We keep hearing the same thing from forest and farm surveyors: they want pictures of a few square kilometres at a time, and their ground is too rough to take off from. I'd like us to make a small fixed-wing camera drone that comes with its own launch stand. One person sets it up and lets it go from behind the stand, with no mains, engine or gas bottle. They have at most 20 m of open ground ahead, and they land on grass without a runway. Dry weather only is fine. Nothing should be pulling on the aircraft until they release it.

It carries 150 g of camera equipment, looking forward, and stays up 0.6 hours (36 minutes) with a fifth left in the battery. Plan on an average of 95 W. They already own 14.8 V, 5 Ah packs with XT60 plugs (135 x 45 x 36 mm, 490 g), so use those. Span under 1.5 m, aircraft under 2.5 kg ready to fly, the whole kit under 7 kg, and no piece of the packed aircraft longer than 1.1 m. It should take a 4 g pull-up. Someone will also put a boot on the stand, so allow 300 N on anything up to knee height.

We'd build 2,000 kits a year, and I want to stay under 650 euros each to make, aircraft and stand together. We're a moulding and sheet-cutting shop with some tube work. We have no composite lay-up, and the lightest stuff our presses mould comes out at 150 g a litre. Electronics, motors and the like we buy in.

## Design

**1. What the launch and the pack demand**

- The pack holds 14.8 V x 5 Ah = 74 Wh. Four fifths of it at 95 W lasts 0.62 h.
- I first budget 1,600 g for the aircraft. In foam of 150 g a litre it comes to about 2,065 g, so I size for that.
- With 0.30 m² of wing and a lift coefficient of 1.1, it stalls at √(2 x 20.3 / (1.225 x 0.30 x 1.1)) = 10 m/s. The launch must beat that.
- At 4 g each wing lifts 41 N.
- A belly landing that stops from 10 m/s in 0.25 m means 200 m/s². The battery then pushes forward with 98 N.

**2. Propeller behind, camera in front**

A propeller in the nose would stand in the picture and strike the grass first. I put it at the tail. Its open disc clears the level of the flat belly by 17 mm, and its blades fold aft to pass the stand and survive landings.

A cross tail needs three panels, and a low tailplane drags in grass. Two panels raised 35° do both jobs with two servos.

The span is 1,300 mm. A one-piece wing would break the 1.1 m packing limit, so two wings slide onto carbon joiners.

**3. Elastic on the ground instead of a long rail**

A throw to 11 m/s takes 125 J, with a propeller passing the thrower's hand. A carriage on a rail, pulling equally hard, needs about 3 m to reach 18 m/s. Instead, rubber cord anchored 15 m ahead tows the aircraft off two short runners.

- The elastic pulls with 130 N, 117 N of it along the path. Less 8 N of weight, that gives 53 m/s². After 1.15 m the speed is at most √(2 x 53 x 1.15) = 11 m/s, since the pull falls as the cord shortens.
- I estimate 18 m/s when the ring drops off. The motor starts only then.
- Until release, a trigger on the stand holds the line. A slack strop leads to the aircraft's hook.
- The hook lies 142 mm ahead of the wing's leading edge, so that the line points at the centre of gravity.

**4. Getting heavy foam down to flying weight**

- Solid wings would hold about 4.5 litres, or 680 g. I core them from above to 3.2 mm skins between ribs and glue a cover on. The foam stays solid where the wing slides over the runner's nose.
- The fuselage is two ribbed shells of 5 to 6 mm.
- The main joiner is a 10 x 8 mm carbon tube. At 4 g it sees 41 N x 265 mm = 10.9 N m between the side frames. Over 58 mm³ that is 188 MPa, or 197 MPa with full payload, against some 600 MPa for carbon tube with lengthwise fibres.
- A 6 mm rear joiner holds the wing's angle. A phenolic strap with two M3 screws locks the wings on.
- Foam can't carry point loads, so a glued frame of 3 mm birch plywood takes joiners, battery, hook and most of the electronics. It needs no tooling, which serves the price.

**5. Holding the battery**

The pack sits far forward to balance the aircraft at about a quarter chord. A plywood former and a 6 mm pad stop it in front. In the launch it drives aft with 117 / 2.065 x 0.49 = 28 N. Hook-and-loop tape of 38 x 50 mm at 7 N/cm² holds 133 N, and a strap keeps it down.

**6. The driven axes**

- **Ailerons:** at 18 m/s and full throw, 198 Pa x 0.0077 m² x 0.049 m x 0.3 = 0.022 N m at the hinge. The linkage brings that to 0.014 N m at the servo, which is good for 0.06 continuous and 0.18 at stall. Throw is 18 to 19° each way.
- **Ruddervators:** these are smaller, with the same servo and about ±20°. One servo type serves all four.
- **Surfaces:** they hang on glass-cloth tape. Nylon horns are screwed to backing plates whose posts stop the screws from crushing the foam.
- **Propeller:** with a power coefficient of about 0.05, a 9 x 6 inch at 11,500 rpm (192 turns a second) takes 0.05 x 1.225 x 192² x 0.2286⁵ / 2π = 0.22 N m. The motor is rated at 0.25 N m and runs on its own two ball bearings. A 2 mm aluminium cross spreads the 14 N thrust onto a 6 mm plywood firewall.

**7. A stand that stays put**

- Legs, arms, post and rail are 20 x 20 x 1.5 mm aluminium tube. Bolts clamp through sleeves, so they don't crush it.
- The pull at 1.0 m height lifts the rear foot with 130 x 1.0 / 1.46 = 89 N. A screw anchor through the rear leg holds it, with some 300 N at 300 mm deep in loose soil.
- The rear leg is 30 mm square. A 300 N boot at mid-length gives 108 N m and 70 MPa. In 20 mm tube it would be 169 MPa, which is about where the alloy yields.
- Welded tubes are 6061-T6. The others are 6063-T6.

**8. Leads and power**

The ailerons' servo leads run in grooves to keyed plugs that mate as each wing slides home. The power module feeds the servos separately, so pulling the arming plug stops the motor alone and the controls can still be checked. Motor leads pass under the trays and out through the air outlet.

The speed controller limits the current, but not that of a short in the leads that feed it, which could start a fire. So the motor's plus lead runs through a fuse on the right side frame, about 60 mm after it leaves the power module. Full throttle draws 22 A and the speed controller allows 40 A, so the fuse is rated at 40 A. In a short the pack gives at least its rated 30 x 5 = 150 A, which blows it in under a second. The servos' supply branches off ahead of the fuse and isn't cut.

**Making, at 2,000 a year**

- Moulded foam: fuselage halves, hatch, wings, wing covers, tail panels, control surfaces.
- Die-cut foam sheet: spar covers.
- Injection moulding: nose shell (ASA), horns and backing plates (nylon), retainers (ABS).
- Laser cutting: plywood frame, phenolic strap, aluminium plates, keel hook, stainless trigger, acetal packers.
- Sawn and drilled tube, powder-coated: the stand, with each runner welded to its arm first.
- Turned acetal: pulley. Bent wire: pushrods. Etched and populated: autopilot board.
- Bought: servos, motor, propeller, speed controller, fuse, radios, camera, carbon tubes, anchors, fasteners.

**Assembly and service**

1. Glue the trays and formers between the side frames; fit the camera and electronics.
2. Glue the frame into one fuselage half, then close with the other.
3. Add firewall, motor and tail panels.
4. Build up each wing with sleeves, rib, servo and aileron. Push the joiners and strap through the fuselage, slide the wings on and screw them.
5. Fit nose shell, battery, hatch and propeller.
6. Bolt up the stand, pin the trigger, screw in the anchors and lay the aircraft against its wing stops.

In the field, one screw opens the hatch to the battery and two release the wings.

**Check against the brief**

- **Payload 150 g:** missed if it all sits in the nose. Camera and video unit weigh 44 g. Another 106 g there would need the battery 66 mm further aft, where its loop tape misses the hook tape. The tray must get a second battery seat there, with a front stop that comes out when the forward seat is used, and the pack a second strip of loop tape; where the power module then goes has to be worked out. A mount for those 106 g isn't in the model yet and must be drawn too.
- **0.6 hours:** 0.62 h at 95 W; the 95 W is to be tested.
- **A few square kilometres:** not shown; cruise speed and the width of each pass have to be worked out.
- **Span:** met, 1.30 m against 1.5 m.
- **Aircraft mass:** met by estimate, 2.07 kg, or 2.17 kg with full payload, against 2.5 kg.
- **Kit mass:** not shown; I estimate about 6.3 kg, or 6.4 kg with full payload, against 7 kg, so a kit must be weighed.
- **Packed length:** met, 0.94 m with the blades folded aft, against 1.1 m.
- **4 g:** the joiner holds (197 of 600 MPa); the foam wing outboard of its sleeve is to be tested.
- **Open ground:** the elastic's anchor is 15 m ahead; the climb-out is to be tested.
- **Release from behind, nothing pulling before:** met by the trigger, its cord and the safety pin.
- **No mains, engine or gas bottle:** met, the launch runs on elastic alone.
- **Boot, 300 N:** the rear leg holds, at 70 MPa against about 170. The front legs' joint relies on the feet gripping, so it is to be tested; if they slide, a cord must tie them together.
- **One person, landing on grass:** the elastic needs a pull of 130 N by hand; both are to be tested.
- **Customers' pack:** met; its 45 mm go between stiffeners 50 mm apart, and 38 mm with the pad under a deck at 41 mm.
- **650 euros:** not costed; parts and labour must be priced before release. Plywood without tooling, one servo type and stock tube serve it.

Weak spots, all of which stay open:

- The launch is only calculated, with about 118 mm between belly and pulley on a straight path, and less as the line draws the aircraft down. The aircraft passes the pulley barely above stall speed, with the line still pulling. Off the runners, line and weight press it down with 130 x sin 26° + 19 = 76 N, against 24 N of lift at 11 m/s. Its sinking path must be worked out, and the runners lengthened or the pulley lowered until it clears.
- The balance point lies only an estimated 12 mm ahead of neutral, so stability is to be tested; if it falls short, the tail panels must grow.
- The pack's own leads, as far as the module, and the 60 mm from there to the fuse stay unfused, and a short there remains a fire risk; they must get a chafe sleeve, which isn't drawn yet. Until the fuse blows, a short behind it also drags down the voltage that feeds the controls; whether they ride that out is to be tested.
- The rear leg is 1.69 m long, and taking the stand apart needs tools. Whether the surveyors can live with that must be asked; if not, the leg needs a joint and quick pins.

I have yet to draw the second battery seat, the mount for the other 106 g and the chafe sleeve into the model below, and I won't release it without them.

design.py (build123d, millimetres) builds the pieces and their assembly, and ends with product, the parts list, where each made piece names the folder of its shop programs. Its other words: bodies: what moves as one, the first standing still; joins: how the copies of a body hold; joints: a tree, each at 0 in the pose drawn; stops: copies that meet at the end of a range; loops: pins that close a linkage; cables: drawn only; order: each copy with the way it comes from, and how far; show: about six seconds of the product at work; beside: lies by the product; digs: goes into the ground; yearly: how many are made in a year; spec: the ratings, loads, sizes and flows of such a product; drives: what moves each axis; tools: tool points with their payload; balances: it walks, flies, swims or balances. Part 1 of 4:

FILE: design.py
"""Fixed-wing camera drone of moulded foam, with a V-tail and a pusher propeller, on its launch stand.

Aircraft pieces are drawn from the datum: the wing root's leading edge on the centre line, with X to the
aircraft's left, Y aft and Z up. Stand pieces stand on the floor, with the legs' front faces at y = 0.
"""
import functools
import math
from types import SimpleNamespace

from build123d import *


# ---------------------------------------------------------------- the aircraft on its stand
DATUM = (0, 105, 1080)
LAUNCH_ANGLE = 22
LAUNCH_RUN = 1150  # until the folded propeller has passed the pulley
DRAFT = 1.5
FOAM_DRAFT = 2
GLUE = 0.1  # bond line, a side
PLY = 3

# ---------------------------------------------------------------- fuselage
# station, half width, bottom, top, height of the widest line, fullness above it and below it
FUSELAGE = [
    (-258, 17, -50, -14, -32, 2.8, 2.8),
    (-255, 23, -55, -9, -32, 2.6, 2.6),
    (-248, 29, -61, -3, -32, 2.5, 2.5),
    (-235, 34, -68, 3, -32, 2.4, 2.4),
    (-200, 45, -84, 16, -32, 2.4, 2.4),
    (-150, 56, -101, 27, -32, 2.6, 2.5),
    (-110, 62, -111, 33, -33, 2.9, 3.0),
    (-70, 65, -116, 36, -35, 3.0, 3.4),
    (0, 66, -116, 38, -35, 3.0, 3.6),
    (130, 66, -116, 38, -35, 3.0, 3.6),
    (220, 63, -108, 37, -30, 3.0, 3.6),
    (300, 54, -88, 36, -22, 2.7, 3.6),
    (400, 42, -57, 35, -8, 2.3, 3.5),
    (490, 31, -27, 37, 6, 2.6, 3.3),
    (550, 26, -11, 41, 15, 3.2, 3.2),
]
NOSE_TIP, NOSE_RIM, TAIL_END = FUSELAGE[0][0], -150, FUSELAGE[-1][0]
NOSE_SCREW_Y = -160  # one on the spine and one on the keel line
NOSE_STATIONS = (NOSE_TIP, -256.5, -254, -250, -244, -235, -222, -205, -186, -172, NOSE_SCREW_Y, NOSE_RIM)
NOSE_WALL = 1.2
NOSE_WINDOW = (26, 25)
SPIGOT = 22  # the nose shell's seat
CAMERA_ACCESS = 5  # a driver reaches the camera's screws through the shell
GATE_RELIEF = (2, 6, 7)  # for the stub of the nose shell's gate
NOSE_TAPE = (22, 0.7)  # width behind the rim, and three turns thick
TAPE = 0.25
# station, half width, floor, ceiling of the bays
BAY = [(-175, 33, -72, -1), (-106, 46, -88, 14), (195, 46, -88, 14), (290, 37, -68, 14), (380, 25, -44, 22), (490, 18, -13, 24), (552, 15, 0, 30)]
BAY_CORNER = 8
WALL, WALL_TAPER = (6, 5), 120
# front, rear, floor, ceiling of the hollows between the ribs
CELLS = [(-177, -96, -84, 11), (-88, -5, -125, 16), (8, 56, -125, 16), (64, 170, -125, 16), (183, 299, -125, 12), (305, 358, -125, 45), (374, 540, -125, 45)]
HATCH = (-126, 300, 38, 20)  # front, rear, half width, seat; it opens over the battery's strap and rear end
HATCH_LEDGE = (6, 24, 5)  # in front, behind and along the sides
HATCH_PLAY = 0.4
HATCH_HOLLOW = (-92, 250, 30, 9)  # front, rear, half width, depth
HATCH_SCREW_Y = 288
HATCH_TONGUE = (24, 36, 10)  # width, length, and how far it reaches under the fore deck
HATCH_GRIP = (266, 16, 20, 8, 27)  # two dimples for finger and thumb: station, width, length, the rib between them, floor
HATCH_PLATE = (36, 14)
HATCH_SLEEVE = (6, 3.2, 8)  # the screw clamps through this, and not through foam
HATCH_PLATE_Z, HATCH_TONGUE_Y = HATCH[3] + HATCH_SLEEVE[2] + PLY, HATCH[0] - HATCH_TONGUE[2] + HATCH_TONGUE[1] / 2
PEGS = [(1.5, -102), (176.5, -101), (366, -58), (-145, 19), (366, 28)]
PEG = (7, 4)
AIR_OUTLET = (470, 520, 8)  # on top, between the tail roots
MOTOR_PLUG_AT = (535, 38.5)  # on the spine behind the outlet: where plug and socket meet, and their seat
FIREWALL_KEY, FIREWALL_KEY_R = (13, 5, 4), 21.5  # above and below the thrust line: width, length, height
SHOULDER_X = 68
TIE_MOUNTS = ((40, -84), (44, 8), (44, 91))
TIE_MOUNT = (14, 22, 5)
SKID = (275, 345, 26)
ARMING = (-63, -56, -12)  # seat on the right side, mouth, height
ARMING_SOCKET = (16, 44, 20)
ARMING_PLUG = (13, 24, 18)

# ---------------------------------------------------------------- wing and tail
# foil: thickness, camber, where the flat rear faces begin, trailing edge, all as parts of the chord
# root, end: span station, leading edge, trailing edge; tip: span station, leading edge
# hinge: two points of its line; station: the horn; reach: from the hinge to the servo's axis; throw: degrees each way
WING = SimpleNamespace(
    foil=(0.11, 0.015, 0.70, 0.011), root=(SHOULDER_X + PLY, 0, 276), end=(572, 0, 206),
    tip=((585, 6), (598, 19), (611, 36), (622, 55), (630, 78), (636, 104), (641, 132), (646, 160), (650, 182)),
    hinge=((410, 172), (569, 165)), to_tip=False, station=484, reach=72, servo_z=-1.1, lead_y=107, throw=19)
TAIL = SimpleNamespace(
    foil=(0.10, 0, 0.60, 0.024), root=(0, 332, 520), end=(128, 404, 530),  # a trailing edge of 3 mm fills
    tip=((139, 412), (148, 425), (155, 443), (161, 464), (166, 484), (171, 503), (176, 521)),
    hinge=((18, 469), (128, 491)), to_tip=True, station=66, reach=48, servo_z=-2.8, lead_y=415, throw=21)
TAIL_ROOT = (38, 0, 24)
TAIL_DIHEDRAL = 35
TAIL_SPAR = ((0, 372), (132, 428))
TAIL_SPAR_D, TAIL_SPAR_ROOT = 4, 20
TAIL_SOCKET = (4.2, 30)  # diameter, depth
HINGE_GAP = 1.5
END_GAP = 2.5
HINGE_BEVEL = 24
HINGE_TAPE = (19, 0.15, 4.5)
# station, joiner diameter, its bore, its length, sleeve diameter, sleeve's bore, sleeve length, cover's thickness
MAIN_SPAR = SimpleNamespace(y=60, d=10, bore=8, length=500, sleeve=12, fit=10.2, reach=400, cover=8)
REAR_SPAR = SimpleNamespace(y=177, d=6, bore=4, length=340, sleeve=8, fit=6.5, reach=112, cover=6)  # its play takes up the scatter of the pitch
JOINER_LEAD = 0.7
SPAR_Z, COVER_CORNER = 5, 1
WING_SKIN = 3.2
WING_COVER = [(87, 67), (476, 67), (476, 53), (87, 53), (87, 13), (562, 13), (562, 153), (400, 157), (400, 193), (239, 193), (239, 169), (87, 169)]
RUNNER_RIB = (238, 268)  # behind the spar the wing is solid where it slides over the runner's nose
# inner end, outer end, front, rear of the cells between the ribs
WING_CELLS = [(91, 162, 17, 49), (167, 238, 17, 49), (243, 316, 17, 49), (321, 395, 17, 49), (400, 485, 17, 49), (490, 558, 17, 149),
              (91, 162, 71, 165), (167, RUNNER_RIB[0], 71, 165), (RUNNER_RIB[1], 316, 71, 189), (321, 395, 71, 189), (400, 439, 71, 152)]
UNIT_PAD = (85, 203, 65, 113)  # the floor is raised over strap, retainer and receiver
STRAP = (270, 13, 2)
STRAP_Y, STRAP_Z = 90, -9.6  # its upper face
STRAP_SCREW_X, STRAP_SLOT = 127, 2  # the slots take up the foam's scatter in width
RETAINER = (20, 13, 2)
RETAINER_BOSS = (8, 6)
INSERT_D = 4
LEAD_GROOVE, LEAD_Z = 4, -3.5
LEAD_HOLE = 9  # passes a servo plug
# a wing's plug finds its socket as the wing slides home: the root rib places the one and the side frame the other
WING_PLUG, WING_SOCKET, WING_PLUG_NOSE, WING_PLUG_Z = (8, 14, 14), (8, 25, 14), (5, 6, 11), -3
RECEIVER = (40, 30, 6)
RECEIVER_AT = (-178, 86, -4.4)
COMPASS = (20, 18, 4)
COMPASS_AT = (174, 90, -6.4)
AERIAL = (230, 38, 0.8)
AERIAL_X, AERIAL_FROM_EDGE = -211, 47
COAX_LOOP = (-320, 134, 56)  # centre and radius
COAX_GROOVE, COAX_Z, COAX_SLOPE = 2.6, -4.4, 3
ROOT_TAPE = (42, 75)  # width, and how far it runs aft
REAR_TAPE = (26, 196)  # width, and where it begins
EDGE_TAPE = (30, 12)  # at the left wing's trailing edge
SERVO_TAPE = (431, 474, 78, 48)  # on the left wing: inner and outer end, front edge, width

# ---------------------------------------------------------------- servos and linkages
SERVO_CASE = (22.8, 12.2)
SERVO_EARS, SERVO_EAR_T, SERVO_EAR_PITCH = 32.3, 2.5, 27.8
SERVO_UP, SERVO_DOWN, SERVO_AXIS = 6.8, 15.9, 6.1
SERVO_COLLAR = (11.6, 4)
SERVO_SPLINE = (4.8, 3)  # 21-tooth micro servo spline
SERVO_ARM = (16, 1.5, 13.7)  # length, thickness, radius of the hole in use
SERVO_ARM_TOP = SERVO_UP + SERVO_COLLAR[1] + SERVO_SPLINE[1] + 1.2
SERVO_THROW = 30
WIRE, WIRE_THREAD, Z_BEND, Z_TIP = 1.4, 1.6, 2.8, 6
CLEVIS = (20, 4.6, 12)  # length, diameter, from the pin to the rod's end
HORN_BASE = (15, 14, 1.6)
HORN_Y = 15  # from the hinge to the middle of the base
HORN_EYE = (-12, -12)
HORN_BLADE = 2
HORN_SCREW_X, HORN_HOLE = 4.6, 2.4
HORN_GRIP, HORN_SQUEEZE = 6.3, 0.3  # the backing plate's posts stand on the horn, with the foam squeezed so much between the two
BACKING, BACKING_POST = (15, 9, 1.8), 4.8

# ---------------------------------------------------------------- plywood frame
FRAME_X = 43  # inner faces of the side frames
SIDE_FRAME = (-104, 193, -76, 13.5)
TAB, TAB_PLAY = 20, 0.2
BATTERY_TRAY = (-243, 66, -55)  # front, rear, upper face
BATTERY_TRAY_TABS = (-70, 30)
PILOT_TRAY = (76, 182, -45)
PILOT_TRAY_TABS = (100, 158)
# beside the battery, along the tray's overhang: stations and heights of its upper edge
STIFFENER = [(-226, 35), (-200, 41), (-168, 41), (-150, 22), (-85, 22), (-40, 6)]
STIFFENER_X, STIFFENER_TABS = 25, (-180, -135, -60)
DECK_Y, DECK_Z = (STIFFENER[1][0] + STIFFENER[2][0]) / 2, BATTERY_TRAY[2] + STIFFENER[1][1]  # bridges the battery, and holds its front down
NOSE_FORMER_Y, NOSE_FORMER, NOSE_FORMER_TAB_Z = STIFFENER[0][0], (63, 42, 9), -34  # the battery's front stop: its rear face; width, height, corners
FRONT_FORMER_Y, FORMERS_Y = -88, (70, 185)
FRONT_FORMER_TAB_Z, FORMER_TAB_Z = -67, -24
FORMER_Z = (-74, -2)
FIREWALL, FIREWALL_HOLE = 6, 28
FRONT_FORMER_SLOT = (62, 7)
KEEL, KEEL_TAB_Y = 2, -133
# the hook lies so far ahead that the line, which runs 26 degrees below the wing's chord, points at the centre of gravity
THROAT, STEM, PRONG = (-142, -113.5), 7, (8, 28)  # the corner where the ring pulls; width ahead of it; length and rise of the prong
TOW_RING = (25, 3)  # bore, wire

# ---------------------------------------------------------------- motor and units
MOTOR_Z = FUSELAGE[-1][4]
CROSS, CROSS_ARM, CROSS_R = 2, 9, 22.5
MOTOR_D, MOTOR_H, MOTOR_BASE, MOTOR_STATOR, MOTOR_STACK = 35, 26, 30, 28, 12
MOTOR_HOLES, MOTOR_FOOT, MOTOR_SHAFT, MOTOR_STUD = 19, 4, 5, 16  # M3 on a 19 mm cross, M5 propeller shaft
PROP_D, PROP_PITCH, PROP_HUB, PROP_ANGLE = 228.6, 152.4, (14, 8), 54
PROP_HINGE, PROP_ROOT, PROP_PIN, PROP_FOLD = 20, (8, 6), 3, 90  # the blades fold aft for the launch and the belly landing
MOTOR_PLUG, MOTOR_PLUG_NOSE = (5.2, 11, 12), (3.4, 6, 10)  # MR30
PROP_CHORDS = ((27, 8), (40, 19), (55, 22), (75, 20), (95, 15), (108, 9), (PROP_D / 2, 3))
BATTERY = (45, 135, 36)
BUMPER = (44, 32, 6)
BATTERY_Y = NOSE_FORMER_Y + BUMPER[2] + BATTERY[1] / 2
BATTERY_PAD, BATTERY_TAB = (40, 70, 2), (20, 48, 0.5)
# behind the pad, hook-and-loop tape keeps the battery from sliding aft in the launch; the pack goes in with its rear lifted by the tab, which also peels it off
HOOK_TAPE, LOOP_TAPE, BATTERY_PAD_REAR = (38, 60, 1), (38, 50, 1), -140
BATTERY_STRAP, BATTERY_STRAP_Y = (20, 1.2), -106
CAMERA, CAMERA_Y, CAMERA_Z = 19, -241, -32  # 19 mm micro camera, M2 side screws
CAMERA_BODY, CAMERA_LENS = 12, 9
CHEEK_TAB_Y, CHEEK_TAB, CAMERA_LEAD_Y = CAMERA_Y + 5, 8, CAMERA_Y + 5
VIDEO = (36, 36, 9)
VIDEO_AT = (-62, -36)  # on the left side frame, in the cooling air and clear of the battery
SENSOR = (12, 44, 20)
SENSOR_Y = 0  # its mouth; it lies flat in the middle of the tray, where the plug can be gripped from both sides
SENSOR_TIE, SENSOR_TIE_Y = (4.8, 1.2), 14
ESC = (11, 62, 28)
ESC_AT = (-87, -40)  # on the right side frame, under the hatch
FUSE = (10, 34, 20)
FUSE_AT = (25, -25)  # on the same side frame, beside the power module
GPS = (26, 26, 8)
BOARD, BOARD_CORNER = (60, 70, 1.6), 3
BOARD_Y, BOARD_HOLES = 130, 30.5  # M3 on the 30.5 mm square of flight controllers
HEADER_PITCH = 2.54
HEADERS = [(2 * HEADER_PITCH * k, 28) for k in (2, -2, 1, -1, 0, -4)]  # ailerons, ruddervators, throttle, servo supply; servo plugs, 2.54 mm pitch
SOCKETS = [(-8, -29, 180), (8, -29, 180), (-16, 0, 90), (16, 0, -90), (24, -26, -90)]  # power module, compass, radio, satellite receiver, video; JST GH, pin 1 toward -X before its turn
HEADER, SERVO_PLUG, SOCKET = (2.5, 7.6, 2.5), (2.6, 8, 14), (8.3, 4.3, 4.1)
BOBBIN = (7, 8, 8)  # diameter, height, stud
M3_CLEAR, M5_CLEAR = 3.4, 5.5

# ---------------------------------------------------------------- stand
TUBE, TUBE_WALL, TUBE_R, BEAM = 20, 1.5, 2, 30
PLATE, PACKER = 2, (BEAM - TUBE) / 2
APEX_Z, LEG_ANGLE, ARM_ANGLE = 841, 30, 16
LEG_BOLT, BRACE_BOLT, LEG_NODE, LEG_SPARE_HOLE = 33, 140, 233, 296  # along the leg
GUSSET_LEG_BOLTS, GUSSET_ARM_BOLTS = (36, 6), (28, 50, 72)  # up from the node
POST_FOOT = 802
APEX_PLATE = (38, 12, 855)  # half widths below and above, top
BUTTON = (18, 10, 10)  # the elastic hangs on it: rim, neck, height
POST_BOLTS = (874, 904)
RAIL_Z, RAIL_ANGLE = 930, 11  # over the post; it falls away under the aircraft's path, and only carries trigger and pulley
RAIL = (-352, 12)  # front, rear
RAIL_BOLTS = (-38, 0)
FORK_BOLTS = (-340, -312)
PULLEY_Y, PULLEY = -380, (26, 20, 19)  # diameter, root of the groove, width
HEAD_NOSE, HEAD_EAR, PACKER_R = -108, 8, 9
# the trigger's horn holds the line's ring on the rail, below the pivot, so that the pull keeps it shut
TRIGGER, TRIGGER_AT, TRIGGER_TAIL = 4, (-74, 15), (14, 75)  # thickness; pivot; width of the tail, and how far down the cord pulls
TRIGGER_HORN = (16, 9, 4)  # from the pivot to its rear face; width at the root; its tip over the pivot
TRIGGER_STOP, SAFETY_DROP = 47, 33  # below the pivot
SAFETY_PIN, SAFETY_HOLES = (6, 35, 7), (6.2, 6.6)  # detent pin: diameter, grip, tip; its holes in the plates and in the trigger
BEAM_START, BEAM_ANGLE, BEAM_BOLTS = (36, 911), 32, (14, 62)
RUNNER, RUNNER_NOSE, RUNNER_TOE = 400, 13, 2.4
CAP_BOLT = 7  # only pins the cap: its lock nut is run up to touch
WING_STOP, WING_STOP_BOLTS = (18, 10, 12), (352, 378)  # its notch takes the trailing edge: length of the lower and the upper lip, height over the chord
SPACER, SPACER_HOLE = (8, 5.3), 8.2  # the plates' bolts clamp through sleeves, and not across the hollow tubes
# screw anchors take the elastic's pull into the ground, one through the rear leg and one ahead
STAKE, STAKE_POINT, STAKE_FROM_END = (12, 500), (2, 25), 140  # the rear leg pulls across the rod, above the ground
STAKE_HELIX = (100, 30, 2.5, 36)  # diameter, pitch, thickness, from the point; 300 deep in loose soil it holds 300 N, against a lift of 90 N
STAKE_EYE = (30, 12, 54, 30)  # DIN 582 M12: collar, its height, outside and bore of the eye
STAKE_NUT = (18, 10.8)  # ISO 4032 M12, jammed against the eye, so that a bar through the eye turns the anchor both ways
STAKE_THREAD = STAKE_NUT[1] + STAKE_EYE[1]
PLUG_HEAD, PLUG_DEPTH = 3, 13


# ================================================================ geometry that the pieces share
def sin(angle):
    return math.sin(math.radians(angle))


def cos(angle):
    return math.cos(math.radians(angle))


def tan(angle):
    return math.tan(math.radians(angle))


def spot(place, *point):
    return (place * Pos(*point)).position


def way(place, *direction):
    return (spot(place, *direction) - place.position).normalized()


def on_side(plane, side):
    """A frame of the left side as it lies on either side: y and z are mirrored, and x keeps its sense."""
    o, x, z = plane.origin, plane.x_dir, plane.z_dir
    return Plane((side * o.X, o.Y, o.Z), (x.X, side * x.Y, side * x.Z), (side * z.X, z.Y, z.Z))


def sided(shape, side):
    return shape if side > 0 else shape.mirror(Plane.YZ)


def pocket(plane, width, length, depth, radius=1.5, slope=FOAM_DRAFT):
    """The room of a moulded pocket: its floor lies on the plane, and it widens along the normal."""
    with BuildPart() as room:
        with BuildSketch():
            Rectangle(width, length)
        extrude(amount=depth)
        draft(room.faces().sort_by(Axis.Z)[1:-1], Plane.XY, -slope)
        fillet(room.edges().group_by(Axis.Z)[1], radius)
    return room.part.moved(plane.location)


def pin(plane, diameter, depth, slope=0.5):
    return Solid.make_cone(diameter / 2, diameter / 2 + depth * tan(slope), depth, plane)


def down(x, y, z, turn=0):
    return Plane((x, y, z), (cos(turn), sin(turn), 0), (0, 0, -1))


def inward(x, y, z):
    return Plane((x, y, z), (0, 1, 0), (-1, 0, 0))


def rounded_hull(points, radius):
    """A sketch of the convex outline round the points, at that distance from them."""
    def chain(ordered):
        kept = []
        for p in ordered:
            while len(kept) > 1 and (kept[-1][0] - kept[-2][0]) * (p[1] - kept[-2][1]) - (kept[-1][1] - kept[-2][1]) * (p[0] - kept[-2][0]) < 1e-6:
                kept.pop()
            kept.append(p)
        return kept[:-1]
    with BuildSketch() as outline:
        Polygon(*chain(sorted(points)), *chain(sorted(points, reverse=True)), align=None)
        offset(amount=radius)
    return outline.sketch


AIR = Pos(*DATUM) * Rot(-LAUNCH_ANGLE, 0, 0)
TAIL_PLANE = Plane(TAIL_ROOT, (cos(TAIL_DIHEDRAL), 0, sin(TAIL_DIHEDRAL)), (-sin(TAIL_DIHEDRAL), 0, cos(TAIL_DIHEDRAL)))


# ---------------------------------------------------------------- the fuselage's lines
def station(y):
    """The row of FUSELAGE at y, on curves that pass through the rows and never overshoot them."""
    k = min(max(sum(r[0] <= y for r in FUSELAGE) - 1, 0), len(FUSELAGE) - 2)
    h = FUSELAGE[k + 1][0] - FUSELAGE[k][0]
    t = (y - FUSELAGE[k][0]) / h

    def rate(j, i):
        j = min(max(j, 0), len(FUSELAGE) - 2)
        return (FUSELAGE[j + 1][i] - FUSELAGE[j][i]) / (FUSELAGE[j + 1][0] - FUSELAGE[j][0])

    def slope(j, i):
        p, q = rate(j - 1, i), rate(j, i)
        return 2 * p * q / (p + q) if p * q > 0 else 0

    return [(1 + 2 * t) * (1 - t) ** 2 * FUSELAGE[k][i] + t * (1 - t) ** 2 * h * slope(k, i)
            + t * t * (3 - 2 * t) * FUSELAGE[k + 1][i] + t * t * (t - 1) * h * slope(k + 1, i) for i in range(1, 7)]


def skin_point(y, angle, inset=0):
    """A point of the left side, at an angle from -90 (keel) to 90 (spine)."""
    half, bottom, top, mid, above, below = station(y)
    high, n = (top - mid, above) if angle > 0 else (mid - bottom, below)
    r = (abs(cos(angle)) ** n + abs(sin(angle)) ** n) ** (-1 / n)
    x = (half - inset) * r * cos(angle)
    return Vector(x, y, mid + (high - inset - x * tan(DRAFT)) * r * sin(angle))


def skin_edge(y, inset=0, shift=0):
    points = [skin_point(y, angle, inset) + Vector(0, shift, 0) for angle in range(-90, 91, 15)]
    ways = [Vector(1, 0, tan(DRAFT)) * (points[1] - points[0]).length, Vector(-1, 0, tan(DRAFT)) * (points[-1] - points[-2]).length]
    return Edge.make_spline(points, ways, parameters=list(range(len(points))), scale=False)


def half_section(y, inset=0):
    edge = skin_edge(y, inset)
    return Wire([edge, Edge.make_line(edge @ 1, edge @ 0)])


def full_section(y, inset=0, shift=0):
    edge = skin_edge(y, inset, shift)
    return Wire([edge, edge.mirror(Plane.YZ)])


def belly_angle(x, y):
    return min((k / 10 for k in range(-900, 0)), key=lambda angle: abs(skin_point(y, angle).X - x))


def belly_plane(x, y):
    """The plane that touches the belly at x and y, with its normal outward."""
    angle = belly_angle(x, y)
    across = skin_point(y, angle + 1) - skin_point(y, angle - 1)
    along = skin_point(y + 1, angle) - skin_point(y - 1, angle)
    return Plane(skin_point(y, angle), across, along.cross(across))


def crest_plane(y, angle):
    """The plane that touches the spine (90) or the keel line (-90) at y, with its normal outward."""
    along = skin_point(y + 1, angle) - skin_point(y - 1, angle)
    return Plane(skin_point(y, angle), (1, 0, 0), Vector(1, 0, 0).cross(along) * angle)


NOSE_SCREWS = [crest_plane(NOSE_SCREW_Y, angle) for angle in (90, -90)]
# the top of each retainer's boss in the fuselage: under the hatch, and under the nose shell
RETAINER_TOPS = [Plane((0, HATCH_SCREW_Y, HATCH[3])), *(plane.offset(-NOSE_WALL - 0.15) for plane in NOSE_SCREWS)]


# ---------------------------------------------------------------- the lines of wing and tail
def foil_heights(foil, f):
    """Upper and lower face at the part f of the chord: a NACA four-digit section with flat rear faces."""
    thick, camber, flat, tail = foil
    if f > flat:
        t = (f - flat) / (1 - flat)
        return [z * (1 - t) + end * t for z, end in zip(foil_heights(foil, flat), (tail / 2, -tail / 2))]
    half = 5 * thick * (0.2969 * math.sqrt(f) - 0.126 * f - 0.3516 * f ** 2 + 0.2843 * f ** 3 - 0.1015 * f ** 4)
    mean = camber * (1 - ((f - 0.4) / (0.4 if f < 0.4 else 0.6)) ** 2)
    return [mean + half, mean - half]


def chord_at(panel, x):
    """Leading and trailing edge at x, without the tip's rounding."""
    t = (x - panel.root[0]) / (panel.end[0] - panel.root[0])
    return [a + (b - a) * t for a, b in zip(panel.root[1:], panel.end[1:])]


def faces_at(panel, x, y):
    front, back = chord_at(panel, x)
    return [z * (back - front) for z in foil_heights(panel.foil, (y - front) / (back - front))]


def foil_section(foil, x, front, back, depth=None, edge=None):
    """The section at x; depth is the chord that sets its thickness, edge the trailing edge's thickness."""
    flat, chord = foil[2], back - front
    depth, edge = depth or chord, edge or foil[3] * chord
    steps = [flat * (k / 9) ** 2 for k in range(10)]
    upper, lower = ([Vector(x, front + f * chord, foil_heights(foil, f)[i] * depth) for f in steps] for i in (0, 1))
    top, bottom = Vector(x, back, edge / 2), Vector(x, back, -edge / 2)
    nose = Edge.make_spline(upper[::-1] + lower[1:], parameters=list(range(19)))
    return Wire([nose, Edge.make_line(lower[-1], bottom), Edge.make_line(bottom, top), Edge.make_line(top, upper[-1])])


def face_plane(panel, x, y, lower, along=(1, 0)):
    """The flat rear face at x and y, with its normal outward."""
    at = lambda u, v: Vector(u, v, faces_at(panel, u, v)[lower])
    span, chord = at(x + along[0], y + along[1]) - at(x, y), at(x, y + 1) - at(x, y)
    return Plane(at(x, y), span, span.cross(chord) * (-1 if lower else 1))


def lay_out(panel):
    """Works out a control's frame: x along the hinge, origin at the horn; and the linkage in that frame."""
    a, b = (Vector(x, y, faces_at(panel, x, y)[0]) for x, y in panel.hinge)
    x_dir = (b - a).normalized()
    origin = a + (b - a) * ((panel.station - a.X) / (b.X - a.X))
    panel.frame = Plane(origin, x_dir, Vector(0, 0, 1) - x_dir * x_dir.Z)
    panel.ends = (-(origin - a).length, (b - origin).length)
    normal = face_plane(panel, (a.X + b.X) / 2, (a.Y + b.Y) / 2, 0, (x_dir.X, x_dir.Y)).z_dir
    panel.tape_slope = math.degrees(math.atan2(normal.dot(panel.frame.y_dir), normal.dot(panel.frame.z_dir)))
    panel.tape_length = math.floor((b - a).length - 2 * END_GAP)
    heel = panel.frame.from_local_coords((0, HORN_Y + HORN_BASE[1] / 2, 0))
    panel.pad_z = round(faces_at(panel, heel.X, heel.Y)[1] - origin.Z + 0.5, 1)
    panel.servo = Vector(-Z_BEND - SERVO_ARM_TOP + SERVO_ARM[1] / 2, -panel.reach, round(panel.servo_z - origin.Z, 1))
    panel.arm_eye = Vector(0, -panel.reach, panel.servo.Z - SERVO_ARM[2])
    panel.horn_eye = Vector(0, HORN_Y + HORN_EYE[0], panel.pad_z + HORN_EYE[1])
    rod = panel.horn_eye - panel.arm_eye
    panel.rod_length, panel.rod_angle = round(rod.length - CLEVIS[2]), math.degrees(math.atan2(rod.Z, rod.Y))


lay_out(WING)
lay_out(TAIL)


# ================================================================ foam: wing and tail
def panel_body(panel):
    """The straight taper, and the raked tip."""
    sections = [foil_section(panel.foil, *panel.end)]
    for x, front in panel.tip:
        straight, back = chord_at(panel, x)
        sections.append(foil_section(panel.foil, x, front, back, 0.72 * (back - front) + 0.28 * (back - straight), panel.foil[3] * (back - straight)))
    with BuildPart() as body:
        add(Solid.make_loft([foil_section(panel.foil, *panel.root), sections[0]], ruled=True))
        add(Solid.make_loft(sections))
    return body.part


@functools.cache
def wing_body():
    return panel_body(WING)


@functools.cache
def tail_body():
    return panel_body(TAIL)


def hinge_prism(panel, profile, gap):
    """A prism along the hinge, over the length of the control surface and gap more at each end."""
    first, last = panel.ends[0] - gap, panel.ends[1] + gap + 80 * panel.to_tip
    with BuildPart() as prism:
        with BuildSketch(Plane.YZ.offset(first)):
            Polygon(*profile, align=None)
        extrude(amount=last - first, dir=(1, 0, 0))
    return prism.part.moved(panel.frame.location)


def control_notch(panel):
    """What the control surface takes out of its panel."""
    face = -HINGE_GAP / 2
    return hinge_prism(panel, [(face, 2), (face, -30), (90, -30), (90, 2)], END_GAP / 2)


def bevel_line():
    """The control surface's nose from the top down: a land, then the bevel that lets it swing."""
    face = HINGE_GAP / 2
    return [(face, 2), (face, -2), (face + 28 * tan(HINGE_BEVEL), -30)]


def horn_rooms(panel):
    """The horn's seat from below; from above, the backing plate's recess and the holes for its posts."""
    place = panel.frame.location
    seat = pocket(down(0, HORN_Y, panel.pad_z), HORN_BASE[0] + 0.6, HORN_BASE[1] + 0.6, 8, 1)
    recess = pocket(Plane((0, HORN_Y, panel.pad_z + HORN_GRIP + HORN_SQUEEZE)), BACKING[0] + 1.4, BACKING[1] + 1.4, 12, 1)
    holes = [pin(Plane((x, HORN_Y, panel.pad_z - 1)), BACKING_POST + 0.2, HORN_GRIP + 2, FOAM_DRAFT) for x in (-HORN_SCREW_X, HORN_SCREW_X)]
    return [seat.moved(place)], [room.moved(place) for room in (recess, *holes)]


def control_blank(panel):
    body = wing_body() if panel is WING else tail_body()
    return body & hinge_prism(panel, [*bevel_line(), (90, -30), (90, 2)], -END_GAP / 2)


def make_control(panel, side):
    below, above = horn_rooms(panel)
    with BuildPart() as control:
        add(control_blank(panel))
        add(below + above, mode=Mode.SUBTRACT)
        if side < 0:
            mirror(about=Plane.YZ, mode=Mode.REPLACE)
    return control.part


def make_left_aileron():
    return make_control(WING, 1)


def make_right_aileron():
    return make_control(WING, -1)


def make_left_ruddervator():
    return make_control(TAIL, 1)


def make_right_ruddervator():
    return make_control(TAIL, -1)


def servo_rooms(panel):
    """The pocket of a servo that lies on its side: case, ears, the arm's swing, and a bay for the lead."""
    x, y, z = panel.servo
    floor, mid = z + SERVO_CASE[1] / 2, y + SERVO_CASE[0] / 2 - SERVO_AXIS
    top = SERVO_UP + SERVO_COLLAR[1]
    rooms = [pocket(down(x + (top - SERVO_DOWN) / 2, mid, floor), top + SERVO_DOWN + 0.4, SERVO_CASE[0] + 0.4, 18, 0.5),
             pocket(down(x + SERVO_EAR_T / 2, mid, floor), SERVO_EAR_T + 0.4, SERVO_EARS + 0.4, 18, 0.5),
             pocket(down(x + top + 2.5, y, floor - 1), 7.5, 19, 17),
             pocket(down(x - SERVO_DOWN + 0.5, y + 2, z + 2.5), 15, 30, 14.5)]
    return [room.moved(panel.frame.location) for room in rooms]


def lead_groove(panel, z, wall=0):
    end = panel.frame.from_local_coords(panel.servo).X - SERVO_DOWN - 3
    start = panel.root[0] - 4
    return pocket(down((start + end) / 2, panel.lead_y, z + wall), end - start, LEAD_GROOVE + 2 * wall, 12, 1)


def spar_channel(spar):
    """Open to the underside, with a round floor for the sleeve."""
    r, deep = spar.sleeve / 2 + GLUE, 22
    with BuildPart() as channel:
        with BuildSketch(Plane.YZ.offset(WING.root[0] - 4)):
            with BuildLine():
                ThreePointArc((spar.y - r, SPAR_Z), (spar.y, SPAR_Z + r), (spar.y + r, SPAR_Z))
                Polyline((spar.y + r, SPAR_Z), (spar.y + r + deep * tan(1), SPAR_Z - deep), (spar.y - r - deep * tan(1), SPAR_Z - deep), (spar.y - r, SPAR_Z))
            make_face()
        extrude(amount=spar.reach + 4.5, dir=(1, 0, 0))
    return channel.part


COAX_PLANE = Plane((COAX_LOOP[0], COAX_LOOP[1], COAX_Z), (1, 0, 0), (0, -sin(COAX_SLOPE), cos(COAX_SLOPE)))


def coax_groove(wall=0):
    r, run, width = COAX_LOOP[2], RECEIVER_AT[0] - RECEIVER[0] / 2 - COAX_LOOP[0] + 2, COAX_GROOVE + 2 * wall
    with BuildPart() as groove:
        with BuildSketch(COAX_PLANE.offset(wall)):
            Circle(r + width / 2)
            Circle(r - width / 2, mode=Mode.SUBTRACT)
            Rectangle(2 * r, 3 * r, align=(Align.MIN, Align.CENTER), mode=Mode.SUBTRACT)
            with Locations((0, -r)):
                Rectangle(run, width, align=(Align.MIN, Align.CENTER))
        extrude(amount=-9)
    return groove.part


def wing_rooms(side):
    """All that is sunk into a wing's underside."""
    root = WING.root[0]
    rooms = [spar_channel(MAIN_SPAR), spar_channel(REAR_SPAR), lead_groove(WING, LEAD_Z), *servo_rooms(WING),
             pocket(down(SHOULDER_X + WING_PLUG[1] / 2, WING.lead_y, WING_PLUG_Z + WING_PLUG[0] / 2 + GLUE), WING_PLUG[1] + 1, WING_PLUG[2] + 0.4, 16, 0.5),
             pocket(down((root - 4 + STRAP[0] / 2 + 4) / 2, STRAP_Y, STRAP_Z), STRAP[0] / 2 + 8 - root, STRAP[1] + 1, 6),
             pocket(down(STRAP_SCREW_X, STRAP_Y, STRAP_Z + RETAINER[2]), RETAINER[0] + 0.2, RETAINER[1] + 0.2, 5),
             pin(down(STRAP_SCREW_X, STRAP_Y, STRAP_Z + RETAINER_BOSS[1] + 2), RETAINER_BOSS[0], 9, FOAM_DRAFT)]
    size, (x, y, z) = (COMPASS, COMPASS_AT) if side > 0 else (RECEIVER, RECEIVER_AT)
    unit = [pocket(down(x, y, z), size[0] + 0.6, size[1] + 0.6, 10),
            pocket(down(x - side * (size[0] / 2 + 6), (y + WING.lead_y) / 2, LEAD_Z - 0.5), 18, WING.lead_y - y + 3, 10)]
    return [sided(room, side) for room in rooms] + unit + ([coax_groove()] if side < 0 else [])


def wing_taper(lift=0):
    """The wing's straight part, lifted or lowered by a skin."""
    return Solid.make_loft([foil_section(WING.foil, *section) for section in (WING.root, WING.end)], ruled=True).moved(Pos(0, 0, lift))


def cover_layer(gap=0):
    """All that lies over the rebate's floor, inside the cover's outline."""
    high = 22
    with BuildPart() as layer:
        with BuildSketch(Plane.XY.offset(high)) as outline:
            Polygon(*WING_COVER, align=None)
            fillet(outline.vertices(), 4)
            if gap:
                offset(amount=-gap)
        extrude(amount=-high, taper=1)
        add(wing_taper(-WING_SKIN), mode=Mode.SUBTRACT)
    return layer.part


def wing_hollows(side):
    """All that is sunk into a wing from above: the cover's rebate, and the cells, which leave a skin over what lies in the underside."""
    over = lambda inner, outer, front, back, plane, depth: pocket(plane((inner + outer) / 2, (front + back) / 2), outer - inner, back - front, depth, 3, DRAFT)
    pads = [lead_groove(WING, LEAD_Z, WING_SKIN), over(*UNIT_PAD, lambda x, y: down(x, y, LEAD_Z + WING_SKIN), 12),
            pin(down(STRAP_SCREW_X, STRAP_Y, STRAP_Z + RETAINER_BOSS[1] + 2 + WING_SKIN), RETAINER_BOSS[0] + 2 * WING_SKIN, 9, FOAM_DRAFT)]
    inside, hollows = wing_taper(WING_SKIN), []
    for cell in WING_CELLS:
        room = over(*cell, lambda x, y: Plane((x, y, -10)), 30) & inside
        for pad in pads + ([sided(coax_groove(WING_SKIN), side)] if side < 0 else []):
            room -= pad
        hollows.append(room)
    return [sided(room, side) for room in (cover_layer(), *hollows)]


@functools.cache
def wing_blank():
    return wing_body() - control_notch(WING)


def make_wing(side):
    with BuildPart() as wing:
        add(sided(wing_blank(), side))
        rebate, *hollows = wing_hollows(side)
        for step in (wing_rooms(side), rebate, hollows):
            add(step, mode=Mode.SUBTRACT)
    return wing.part


def make_left_wing():
    return make_wing(1)


def make_right_wing():
    return make_wing(-1)


def make_wing_cover(side):
    with BuildPart() as cover:
        add(cover_layer(GLUE))
        add(wing_taper(), mode=Mode.INTERSECT)
        if side < 0:
            mirror(about=Plane.YZ, mode=Mode.REPLACE)
    return cover.part


def make_left_wing_cover():
    return make_wing_cover(1)


def make_right_wing_cover():
    return make_wing_cover(-1)


def tail_spar_plane():
    (x0, y0), (x1, y1) = TAIL_SPAR
    return Plane((x0, y0, 0), (y1 - y0, x0 - x1, 0), (x1 - x0, y1 - y0, 0))


TAIL_SPAR_LENGTH = round(math.dist(*TAIL_SPAR))


def tail_rooms():
    """The servo's pocket and its lead's groove from below, and the spar's groove from above."""
    plane, r = tail_spar_plane(), TAIL_SPAR_D / 2 + GLUE
    with BuildPart() as groove:
        with BuildSketch(Plane(plane.origin - plane.z_dir * 4, plane.x_dir * -1, plane.z_dir)):
            with BuildLine():
                ThreePointArc((-r, 0), (0, -r), (r, 0))
                Polyline((r, 0), (r + 14 * tan(1), 14), (-r - 14 * tan(1), 14), (-r, 0))
            make_face()
        extrude(amount=TAIL_SPAR_LENGTH + 4.5, dir=plane.z_dir)
    return [*servo_rooms(TAIL), lead_groove(TAIL, -2)], [groove.part]


@functools.cache
def tail_blank():
    return tail_body() - control_notch(TAIL)


def make_tail_panel(side):
    below, above = tail_rooms()
    with BuildPart() as panel:
        add(tail_blank())
        add(below + above, mode=Mode.SUBTRACT)
        if side < 0:
            mirror(about=Plane.YZ, mode=Mode.REPLACE)
    return panel.part


def make_left_tail_panel():
    return make_tail_panel(1)


def make_right_tail_panel():
    return make_tail_panel(-1)


def make_spar_cover(spar):
    with BuildPart() as cover:
        with BuildSketch():
            RectangleRounded(spar.reach, spar.sleeve + 4 * GLUE, COVER_CORNER)
        extrude(amount=spar.cover)
    return cover.part


def make_main_spar_cover():
    return make_spar_cover(MAIN_SPAR)


def make_rear_spar_cover():
    return make_spar_cover(REAR_SPAR)


# ================================================================ foam: fuselage and hatch
@functools.cache
def fuselage_skin():
    """The left half, solid: body, nose spigot, wing shoulder, tail fairing and the firewall's keys."""
    _, front, back = WING.root
    root = foil_section(TAIL.foil, *TAIL.root).moved(TAIL_PLANE.location)
    buried = foil_section(TAIL.foil, 0, TAIL.root[1] - 10, TAIL.root[2] + 6).moved(Pos(14 - TAIL_ROOT[0], 0, 0) * TAIL_PLANE.location)
    with BuildPart() as skin:
        add(Solid.make_loft([half_section(y) for y in range(NOSE_RIM, TAIL_END + 1, 28)]))
        add(Solid.make_loft([half_section(y, NOSE_WALL + 0.3) for y in (NOSE_RIM - SPIGOT, NOSE_RIM - SPIGOT / 2, NOSE_RIM)]))
        add(Solid.make_loft([foil_section(WING.foil, 34, front - 9, back + 9), foil_section(WING.foil, SHOULDER_X, front, back)], ruled=True))
        add(Solid.make_loft([buried, root], ruled=True))
        width, length, high = FIREWALL_KEY
        add([pocket(inward(width / 2, TAIL_END, MOTOR_Z + s * FIREWALL_KEY_R), 2 * length, high, width / 2, 0.5, 1) for s in (1, -1)])
    return skin.part


def bay():
    sections = []
    for y, half, floor, ceiling in BAY:
        lean, r = (half + 2) * tan(DRAFT), BAY_CORNER
        at = lambda x, z: Vector(x, y, z)
        corners = [at(half, floor + r), at(half, ceiling), at(-2, ceiling + lean), at(-2, floor - lean), at(half - r, floor)]
        arc = Edge.make_three_point_arc(corners[-1], at(half - r + r * sin(45), floor + r - r * cos(45)), corners[0])
        sections.append(Wire([*(Edge.make_line(a, b) for a, b in zip(corners, corners[1:])), arc]))
    return Solid.make_loft(sections, ruled=True)


@functools.cache
def cells():
    """The hollows between the ribs, which follow the skin."""
    wall = lambda y: WALL[0] + (WALL[1] - WALL[0]) * min(max(y / WALL_TAPER, 0), 1)
    inside = Solid.make_loft([full_section(y, wall(y)) for y in range(NOSE_RIM - 28, TAIL_END + 1, 28)])
    taper = 2 * SHOULDER_X * tan(DRAFT)
    return [inside & pocket(inward(SHOULDER_X, (front + back) / 2, (floor + ceiling) / 2), back - front - taper, ceiling - floor - taper, SHOULDER_X + 3, 3, DRAFT)
            for front, back, floor, ceiling in CELLS]


def top_opening(front, back, half, z0, z1):
    """A room that is open to the top and to the centre plane, drafted for the core."""
    with BuildPart() as room:
        for x, grow in ((half, 0), (-2, (half + 2) * tan(3))):
            with BuildSketch(Plane.YZ.offset(x)):
                Polygon((front - grow, z0), (back + grow, z0), (back + grow, z1 + grow), (front - grow, z1 + grow), align=None)
        loft(ruled=True)
    return room.part


def fuselage_rooms(side):
    """What the core forms: bays, hatch seat and tongue slot, air outlet, the holes at wing and tail roots, and the beds of keel, motor plug and retainers."""
    front, back, half, seat = HATCH
    tail_lead = TAIL_PLANE.from_local_coords((0, TAIL.lead_y, -4))
    with BuildPart() as bed:
        extrude(Plane.YZ.offset(-2) * keel_outline(GLUE), amount=2 + KEEL / 2 + GLUE, dir=(1, 0, 0))
    rooms = [bay(), top_opening(front, back, half, seat, 45),
             top_opening(front + HATCH_LEDGE[0], back - HATCH_LEDGE[1], half - HATCH_LEDGE[2], 10, seat + 1),
             top_opening(*AIR_OUTLET, 18, 45), bed.part,
             *(pin(inward(SHOULDER_X + 2, spar.y, SPAR_Z), spar.d + 0.2, 30, 1) for spar in (MAIN_SPAR, REAR_SPAR)),
             pocket(inward(SHOULDER_X + 2, WING.lead_y, WING_PLUG_Z), WING_SOCKET[2] + 0.4, WING_SOCKET[0] + 0.4, 30, 0.5, 0.5),
             pocket(inward(SHOULDER_X + 2, STRAP_Y, STRAP_Z - STRAP[2] / 2), STRAP[1] + 0.6, STRAP[2] + 0.6, 30, 0.5, 1),
             pocket(inward(GATE_RELIEF[2], NOSE_RIM, station(NOSE_RIM)[1] - 0.5), *GATE_RELIEF[:2], GATE_RELIEF[2] + 2, 0.5, 4),
             pin(inward(tail_lead.X + 6, tail_lead.Y, tail_lead.Z), LEAD_HOLE, 32, 1),
             top_opening(front - HATCH_TONGUE[2] - 0.5, front + HATCH_LEDGE[0] + 1, HATCH_TONGUE[0] / 2 + 0.5, seat - 1, seat + PLY + 0.1),
             top_opening(AIR_OUTLET[1] - 2, TAIL_END + FIREWALL, FIREWALL_KEY[0] / 2 + 0.3, MOTOR_PLUG_AT[1], 45)]
    bed = [pocket(inward(RETAINER[0] / 2 + 0.2, 0, RETAINER[2] - RETAINER_BOSS[1] - 2.5), RETAINER[1] + 0.4, 5, 13, 0.5, 0.5),
           pin(Plane((0, 0, -RETAINER_BOSS[1])), RETAINER_BOSS[0] + 0.2, RETAINER_BOSS[1] + 1, 0.1)]
    rooms += [room.moved(top.location) for top in RETAINER_TOPS for room in bed]
    if side < 0:
        rooms += [pin(inward(-ARMING[0] + 4, ARMING[1] + 32, ARMING[2]), 11, 26, 1)]
        rooms += [pin(inward(PEG[1] + 0.5, y, z), PEG[0] - 1.3, PEG[1] + 2.5, 10) for y, z in PEGS]
    return [sided(room, side) for room in rooms]


def fuselage_seats(side):
    """Flat seats in the outer skin, for the tie mounts and the arming socket."""
    seats = [pocket(belly_plane(*at).offset(-0.8), TIE_MOUNT[0] + 1, TIE_MOUNT[1] + 1, 4, 2, 35) for at in TIE_MOUNTS]
    if side < 0:
        x, y, z = ARMING
        seats.append(pocket(Plane((-x, y + ARMING_SOCKET[1] / 2, z), (0, 1, 0), (1, 0, 0)), ARMING_SOCKET[1] + 0.6, ARMING_SOCKET[2] + 0.6, 8))
    return [sided(seat, side) for seat in seats]


def fuselage_pegs():
    return [pin(inward(0, y, z), PEG[0], PEG[1], -10) for y, z in PEGS]


def tail_socket(side):
    """Where the tail spar enters the fairing; its normal points into the foam."""
    plane = tail_spar_plane()
    at, along = TAIL_PLANE.from_local_coords(plane.origin), way(TAIL_PLANE.location, *plane.z_dir)
    return on_side(Plane(at, z_dir=-along), side)


def make_fuselage_half(side):
    with BuildPart() as half:
        add(sided(fuselage_skin(), side))
        rooms = fuselage_rooms(side)
        for step in (rooms[:1], [sided(cell, side) for cell in cells()], rooms[1:2], rooms[2:5], rooms[5:] + fuselage_seats(side)):
            add(step, mode=Mode.SUBTRACT)
        if side > 0:
            add(fuselage_pegs())
        with Locations(tail_socket(side).offset(-3)):
            Cylinder(TAIL_SOCKET[0] / 2, TAIL_SOCKET[1] + 3, align=(Align.CENTER, Align.CENTER, Align.MIN), mode=Mode.SUBTRACT)
    return half.part


def make_left_fuselage_half():
    return make_fuselage_half(1)


def make_right_fuselage_half():
    return make_fuselage_half(-1)


def hatch_blank():
    front, back, half, seat = HATCH
    with BuildPart() as blank:
        add(Solid.make_loft([full_section(y) for y in range(NOSE_RIM, back + 29, 28)]))
        add(pocket(Plane((0, (front + back) / 2, seat)), 2 * (half - HATCH_PLAY), back - front - 2 * HATCH_PLAY, 24, 3, -FOAM_DRAFT / 2), mode=Mode.INTERSECT)
    return blank.part


def hatch_rooms():
    """From below: the hollow and the tongue's bed; from above: the plate's recess, the sleeve's hole and the dimples."""
    seat, (y, width, length, rib, floor) = HATCH[3], HATCH_GRIP
    above = [pocket(Plane((0, HATCH_SCREW_Y, HATCH_PLATE_Z - PLY)), HATCH_PLATE[0] + 0.4, HATCH_PLATE[1] + 0.4, 14, 2),
             pin(Plane((0, HATCH_SCREW_Y, seat - 1)), HATCH_SLEEVE[0] + GLUE, 11),
             *(pocket(Plane((s * (rib + width) / 2, y, floor)), width, length, 14, 6) for s in (1, -1))]
    front, back, half, depth = HATCH_HOLLOW
    return [pocket(down(0, (front + back) / 2, seat + depth), 2 * half, back - front, depth + 2, 4),
            pocket(down(0, HATCH_TONGUE_Y, seat + PLY), HATCH_TONGUE[0] + 0.4, HATCH_TONGUE[1] + 0.4, PLY + 2, 3)], above


def make_hatch():
    below, above = hatch_rooms()
    with BuildPart() as hatch:
        add(hatch_blank())
        add(below + above, mode=Mode.SUBTRACT)
    return hatch.part


# ================================================================ mouldings
def nose_outside():
    return Solid.make_loft([full_section(y) for y in NOSE_STATIONS])


def nose_inside():
    sections = []
    for y in (*NOSE_STATIONS[:-1], NOSE_RIM + 2):
        slope = math.atan((station(y + 0.5)[0] - station(y)[0]) / 0.5)
        sections.append(full_section(y, NOSE_WALL * math.cos(slope), NOSE_WALL * (1 if y == NOSE_TIP else math.sin(slope))))
    return Solid.make_loft(sections)


def nose_window():
    """The camera looks through it, and the cooling air comes in round the camera."""
    return pocket(Plane((0, NOSE_TIP - 1, CAMERA_Z), (1, 0, 0), (0, 1, 0)), *NOSE_WINDOW, 4, 3, 3)


NOSE_HOLES = [*((plane, M3_CLEAR) for plane in NOSE_SCREWS), *((Plane((s * station(CAMERA_Y)[0], CAMERA_Y, CAMERA_Z), z_dir=(s, 0, 0)), CAMERA_ACCESS) for s in (1, -1))]
NOSE_HOLE_DEPTH = 5


def make_nose_shell():
    with BuildPart() as nose:
        add(nose_outside())
        add(nose_inside(), mode=Mode.SUBTRACT)
        add(nose_window(), mode=Mode.SUBTRACT)
        for plane, d in NOSE_HOLES:
            with Locations(plane):
                Cylinder(d / 2, 2 * NOSE_HOLE_DEPTH, mode=Mode.SUBTRACT)
    return nose.part


def horn_blank():
    width, length, thick = HORN_BASE
    with BuildPart() as horn:
        with BuildSketch(Plane.YZ):
            Rectangle(length, thick, align=(Align.CENTER, Align.MAX))
        extrude(amount=width / 2, both=True, taper=0.5)
        fillet(horn.edges().filter_by(lambda e: e.length < thick and abs(e.center().X) > 1), 1)
        extrude(Plane.YZ * rounded_hull([HORN_EYE, (2.6 - length / 2, -2.7), (length / 2 - 3, -2.7)], 2.5), amount=HORN_BLADE / 2, both=True)
        with BuildSketch(Plane.YZ):
            with Locations(HORN_EYE):
                Circle((WIRE + 0.2) / 2)
        extrude(amount=HORN_BLADE, both=True, mode=Mode.SUBTRACT)
    return horn.part


def make_control_horn():
    with BuildPart() as horn:
        add(horn_blank())
        with GridLocations(2 * HORN_SCREW_X, 0, 2, 1):
            Hole(HORN_HOLE / 2)
    return horn.part

def make_backing_plate():
    with BuildPart() as plate:
        with BuildSketch():
            RectangleRounded(BACKING[0], BACKING[1], 1.5)
        extrude(amount=BACKING[2], taper=1)
        with BuildSketch():
            with GridLocations(2 * HORN_SCREW_X, 0, 2, 1):
                Circle(BACKING_POST / 2)
        extrude(amount=BACKING[2] + HORN_GRIP, taper=1)
        fillet(plate.edges().filter_by(lambda e: abs(e.center().Z - BACKING[2]) < 0.01 and e.is_closed), 0.4)
        with GridLocations(2 * HORN_SCREW_X, 0, 2, 1):
            Hole(0.85, HORN_GRIP * 2)  # pilots for 2.2 tapping screws
    return plate.part


def make_retainer():
    """Holds a heat-set insert in the foam, for the wing strap and for the hatch."""
    with BuildPart() as retainer:
        with BuildSketch():
            RectangleRounded(RETAINER[0], RETAINER[1], 2)
        extrude(amount=RETAINER[2], taper=1)
        with BuildSketch():
            Circle(RETAINER_BOSS[0] / 2)
        extrude(amount=RETAINER_BOSS[1], taper=1)
        Hole(INSERT_D / 2, RETAINER_BOSS[1] * 2)
    return retainer.part


# ================================================================ plywood frame
FRAME_OUT = FRAME_X + PLY


def side_frame_outline():
    front, back, bottom, top = SIDE_FRAME
    with BuildSketch() as side:
        with Locations(((front + back) / 2, (bottom + top) / 2)):
            RectangleRounded(back - front, top - bottom, 3)
        with Locations(*[(y, tray[2] - PLY / 2) for tray, tabs in ((BATTERY_TRAY, BATTERY_TRAY_TABS), (PILOT_TRAY, PILOT_TRAY_TABS)) for y in tabs]):
            Rectangle(TAB + TAB_PLAY, PLY + TAB_PLAY, mode=Mode.SUBTRACT)
        with Locations(*[(y + PLY / 2, FORMER_TAB_Z) for y in FORMERS_Y]):
            Rectangle(PLY + TAB_PLAY, TAB + TAB_PLAY, mode=Mode.SUBTRACT)
        with Locations((FRONT_FORMER_Y + PLY / 2, FRONT_FORMER_TAB_Z)):
            Rectangle(PLY + TAB_PLAY, TAB / 2 + TAB_PLAY, mode=Mode.SUBTRACT)
        for spar in (MAIN_SPAR, REAR_SPAR):
            with Locations((spar.y, SPAR_Z)):
                Circle(spar.d / 2 + GLUE, mode=Mode.SUBTRACT)
        with Locations((STRAP_Y, STRAP_Z - STRAP[2] / 2)):
            Rectangle(STRAP[1] + 0.4, PLY, mode=Mode.SUBTRACT)
        with Locations((WING.lead_y, WING_PLUG_Z)):
            Rectangle(WING_SOCKET[2] + 2 * GLUE, WING_SOCKET[0] + 2 * GLUE, mode=Mode.SUBTRACT)
        for y, z, length, height in ((-70, -5, 52, 24), (-19, -14, 38, 38), (27, 0, 42, 12), (143, -16, 44, 42), (128, -62, 98, 16), (-20, -67, 66, 8)):  # lightening, and the leads' ways
            with Locations((y, z)):
                RectangleRounded(length, height, min(5, height / 3), mode=Mode.SUBTRACT)
    return side.sketch


def battery_tray_outline():
    front, back, _ = BATTERY_TRAY
    edge = [(17, front), (31, -200), (31, SIDE_FRAME[0]), (FRAME_X, SIDE_FRAME[0]), (FRAME_X, back)]
    with BuildSketch() as tray:
        Polygon(*edge, *[(-x, y) for x, y in edge[::-1]], align=None)
        with Locations(*[(0, y) for y in BATTERY_TRAY_TABS]):
            Rectangle(2 * FRAME_OUT, TAB)
        with Locations((0, KEEL_TAB_Y)):
            Rectangle(KEEL + TAB_PLAY, TAB + TAB_PLAY, mode=Mode.SUBTRACT)
        for y, held, (width, thick) in ((BATTERY_STRAP_Y, BATTERY[0], BATTERY_STRAP), (SENSOR_TIE_Y, SENSOR[2], SENSOR_TIE)):
            with Locations((0, y)), GridLocations(held + thick, 0, 2, 1):
                RectangleRounded(3, width + 2, 1, mode=Mode.SUBTRACT)
        with Locations((0, CHEEK_TAB_Y)), GridLocations(CAMERA + PLY, 0, 2, 1):
            Rectangle(PLY + TAB_PLAY, CHEEK_TAB + TAB_PLAY, mode=Mode.SUBTRACT)
        with Locations(*[(0, y) for y in STIFFENER_TABS]), GridLocations(2 * STIFFENER_X + PLY, 0, 2, 1):
            Rectangle(PLY + TAB_PLAY, TAB + TAB_PLAY, mode=Mode.SUBTRACT)
        with Locations((0, 12)), GridLocations(54, 0, 2, 1):
            RectangleRounded(20, 92, 5, mode=Mode.SUBTRACT)
        for y, length in ((DECK_Y, 56), (-48, 60)):
            with Locations((0, y)):
                RectangleRounded(24, length, 5, mode=Mode.SUBTRACT)
        with Locations((0, CAMERA_LEAD_Y)):
            Circle(4.5, mode=Mode.SUBTRACT)  # the camera's lead
    return tray.sketch


def autopilot_tray_outline():
    front, back, _ = PILOT_TRAY
    with BuildSketch() as tray:
        with Locations((0, (front + back) / 2)):
            Rectangle(2 * FRAME_X, back - front)
        with Locations(*[(0, y) for y in PILOT_TRAY_TABS]):
            Rectangle(2 * FRAME_OUT, TAB)
        with Locations((0, BOARD_Y)):
            with GridLocations(BOARD_HOLES, BOARD_HOLES, 2, 2):
                Circle(M3_CLEAR / 2, mode=Mode.SUBTRACT)
            with GridLocations(0, 70, 1, 2):
                RectangleRounded(64, 22, 5, mode=Mode.SUBTRACT)
    return tray.sketch


def former_outline():
    """Cross-braced: the leads and the cooling air pass through its four windows."""
    bottom, top = FORMER_Z
    w, h, brace = FRAME_X - 7, (top - bottom) / 2 - 7, 4
    with BuildSketch() as former:
        with Locations((0, (bottom + top) / 2)):
            Rectangle(2 * FRAME_X, top - bottom)
            for s in (1, -1):
                Polygon((s * brace * w / h, 0), (s * w, brace - h), (s * w, h - brace), align=None, mode=Mode.SUBTRACT)
                Polygon((0, s * brace), (w - brace * w / h, s * h), (brace * w / h - w, s * h), align=None, mode=Mode.SUBTRACT)
        with Locations((0, FORMER_TAB_Z)), GridLocations(2 * FRAME_X + PLY, 0, 2, 1):
            Rectangle(PLY, TAB)
    return former.sketch


def front_former_outline():
    """A beam under the tray, which the stiffeners bear on; its slot takes the keel's tongue and the motor's leads."""
    bottom, top = SIDE_FRAME[2], BATTERY_TRAY[2] - PLY
    with BuildSketch() as former:
        with Locations((0, (bottom + top) / 2)):
            Rectangle(2 * FRAME_X, top - bottom)
        with Locations((0, FRONT_FORMER_TAB_Z)):
            Rectangle(2 * FRAME_OUT, TAB / 2)
            SlotOverall(*FRONT_FORMER_SLOT, mode=Mode.SUBTRACT)
    return former.sketch


def tray_stiffener_outline():
    floor = BATTERY_TRAY[2]
    with BuildSketch() as stiffener:
        Polygon((STIFFENER[0][0], floor), (STIFFENER[-1][0], floor), *[(y, floor + h) for y, h in STIFFENER[::-1]], align=None)
        with Locations(*[(y, floor - PLY / 2) for y in STIFFENER_TABS], (DECK_Y, DECK_Z + PLY / 2)):
            Rectangle(TAB, PLY)
        with Locations((NOSE_FORMER_Y - PLY / 2, NOSE_FORMER_TAB_Z)):
            Rectangle(PLY, TAB)
        with Locations((DECK_Y - 8, NOSE_FORMER_TAB_Z)):
            RectangleRounded(44, 20, 5, mode=Mode.SUBTRACT)
    return stiffener.sketch


def nose_former_outline():
    width, height, corner = NOSE_FORMER
    with BuildSketch() as former:
        with Locations((0, BATTERY_TRAY[2] + height / 2)):
            Rectangle(width, height)
        chamfer(former.vertices(), corner)
        with Locations((0, NOSE_FORMER_TAB_Z)), GridLocations(2 * STIFFENER_X + PLY, 0, 2, 1):
            Rectangle(PLY + TAB_PLAY, TAB + TAB_PLAY, mode=Mode.SUBTRACT)
    return former.sketch


def receiver_deck_outline():
    with BuildSketch() as deck:
        Rectangle(2 * (STIFFENER_X + PLY), STIFFENER[2][0] - STIFFENER[1][0])
        with GridLocations(2 * STIFFENER_X + PLY, 0, 2, 1):
            Rectangle(PLY + TAB_PLAY, TAB + TAB_PLAY, mode=Mode.SUBTRACT)
    return deck.sketch


def camera_cheek_outline():
    floor, back = BATTERY_TRAY[2], NOSE_FORMER_Y - PLY - CAMERA_Y
    with BuildSketch() as cheek:
        Polygon((-2, floor), (back, floor), (back, CAMERA_Z + 6), (-5, CAMERA_Z + 6), (-5, floor + 10), align=None)
        with Locations((CHEEK_TAB_Y - CAMERA_Y, floor - PLY / 2)):
            Rectangle(CHEEK_TAB, PLY)
        with Locations((0, CAMERA_Z)):
            Circle(1.2, mode=Mode.SUBTRACT)
    return cheek.sketch
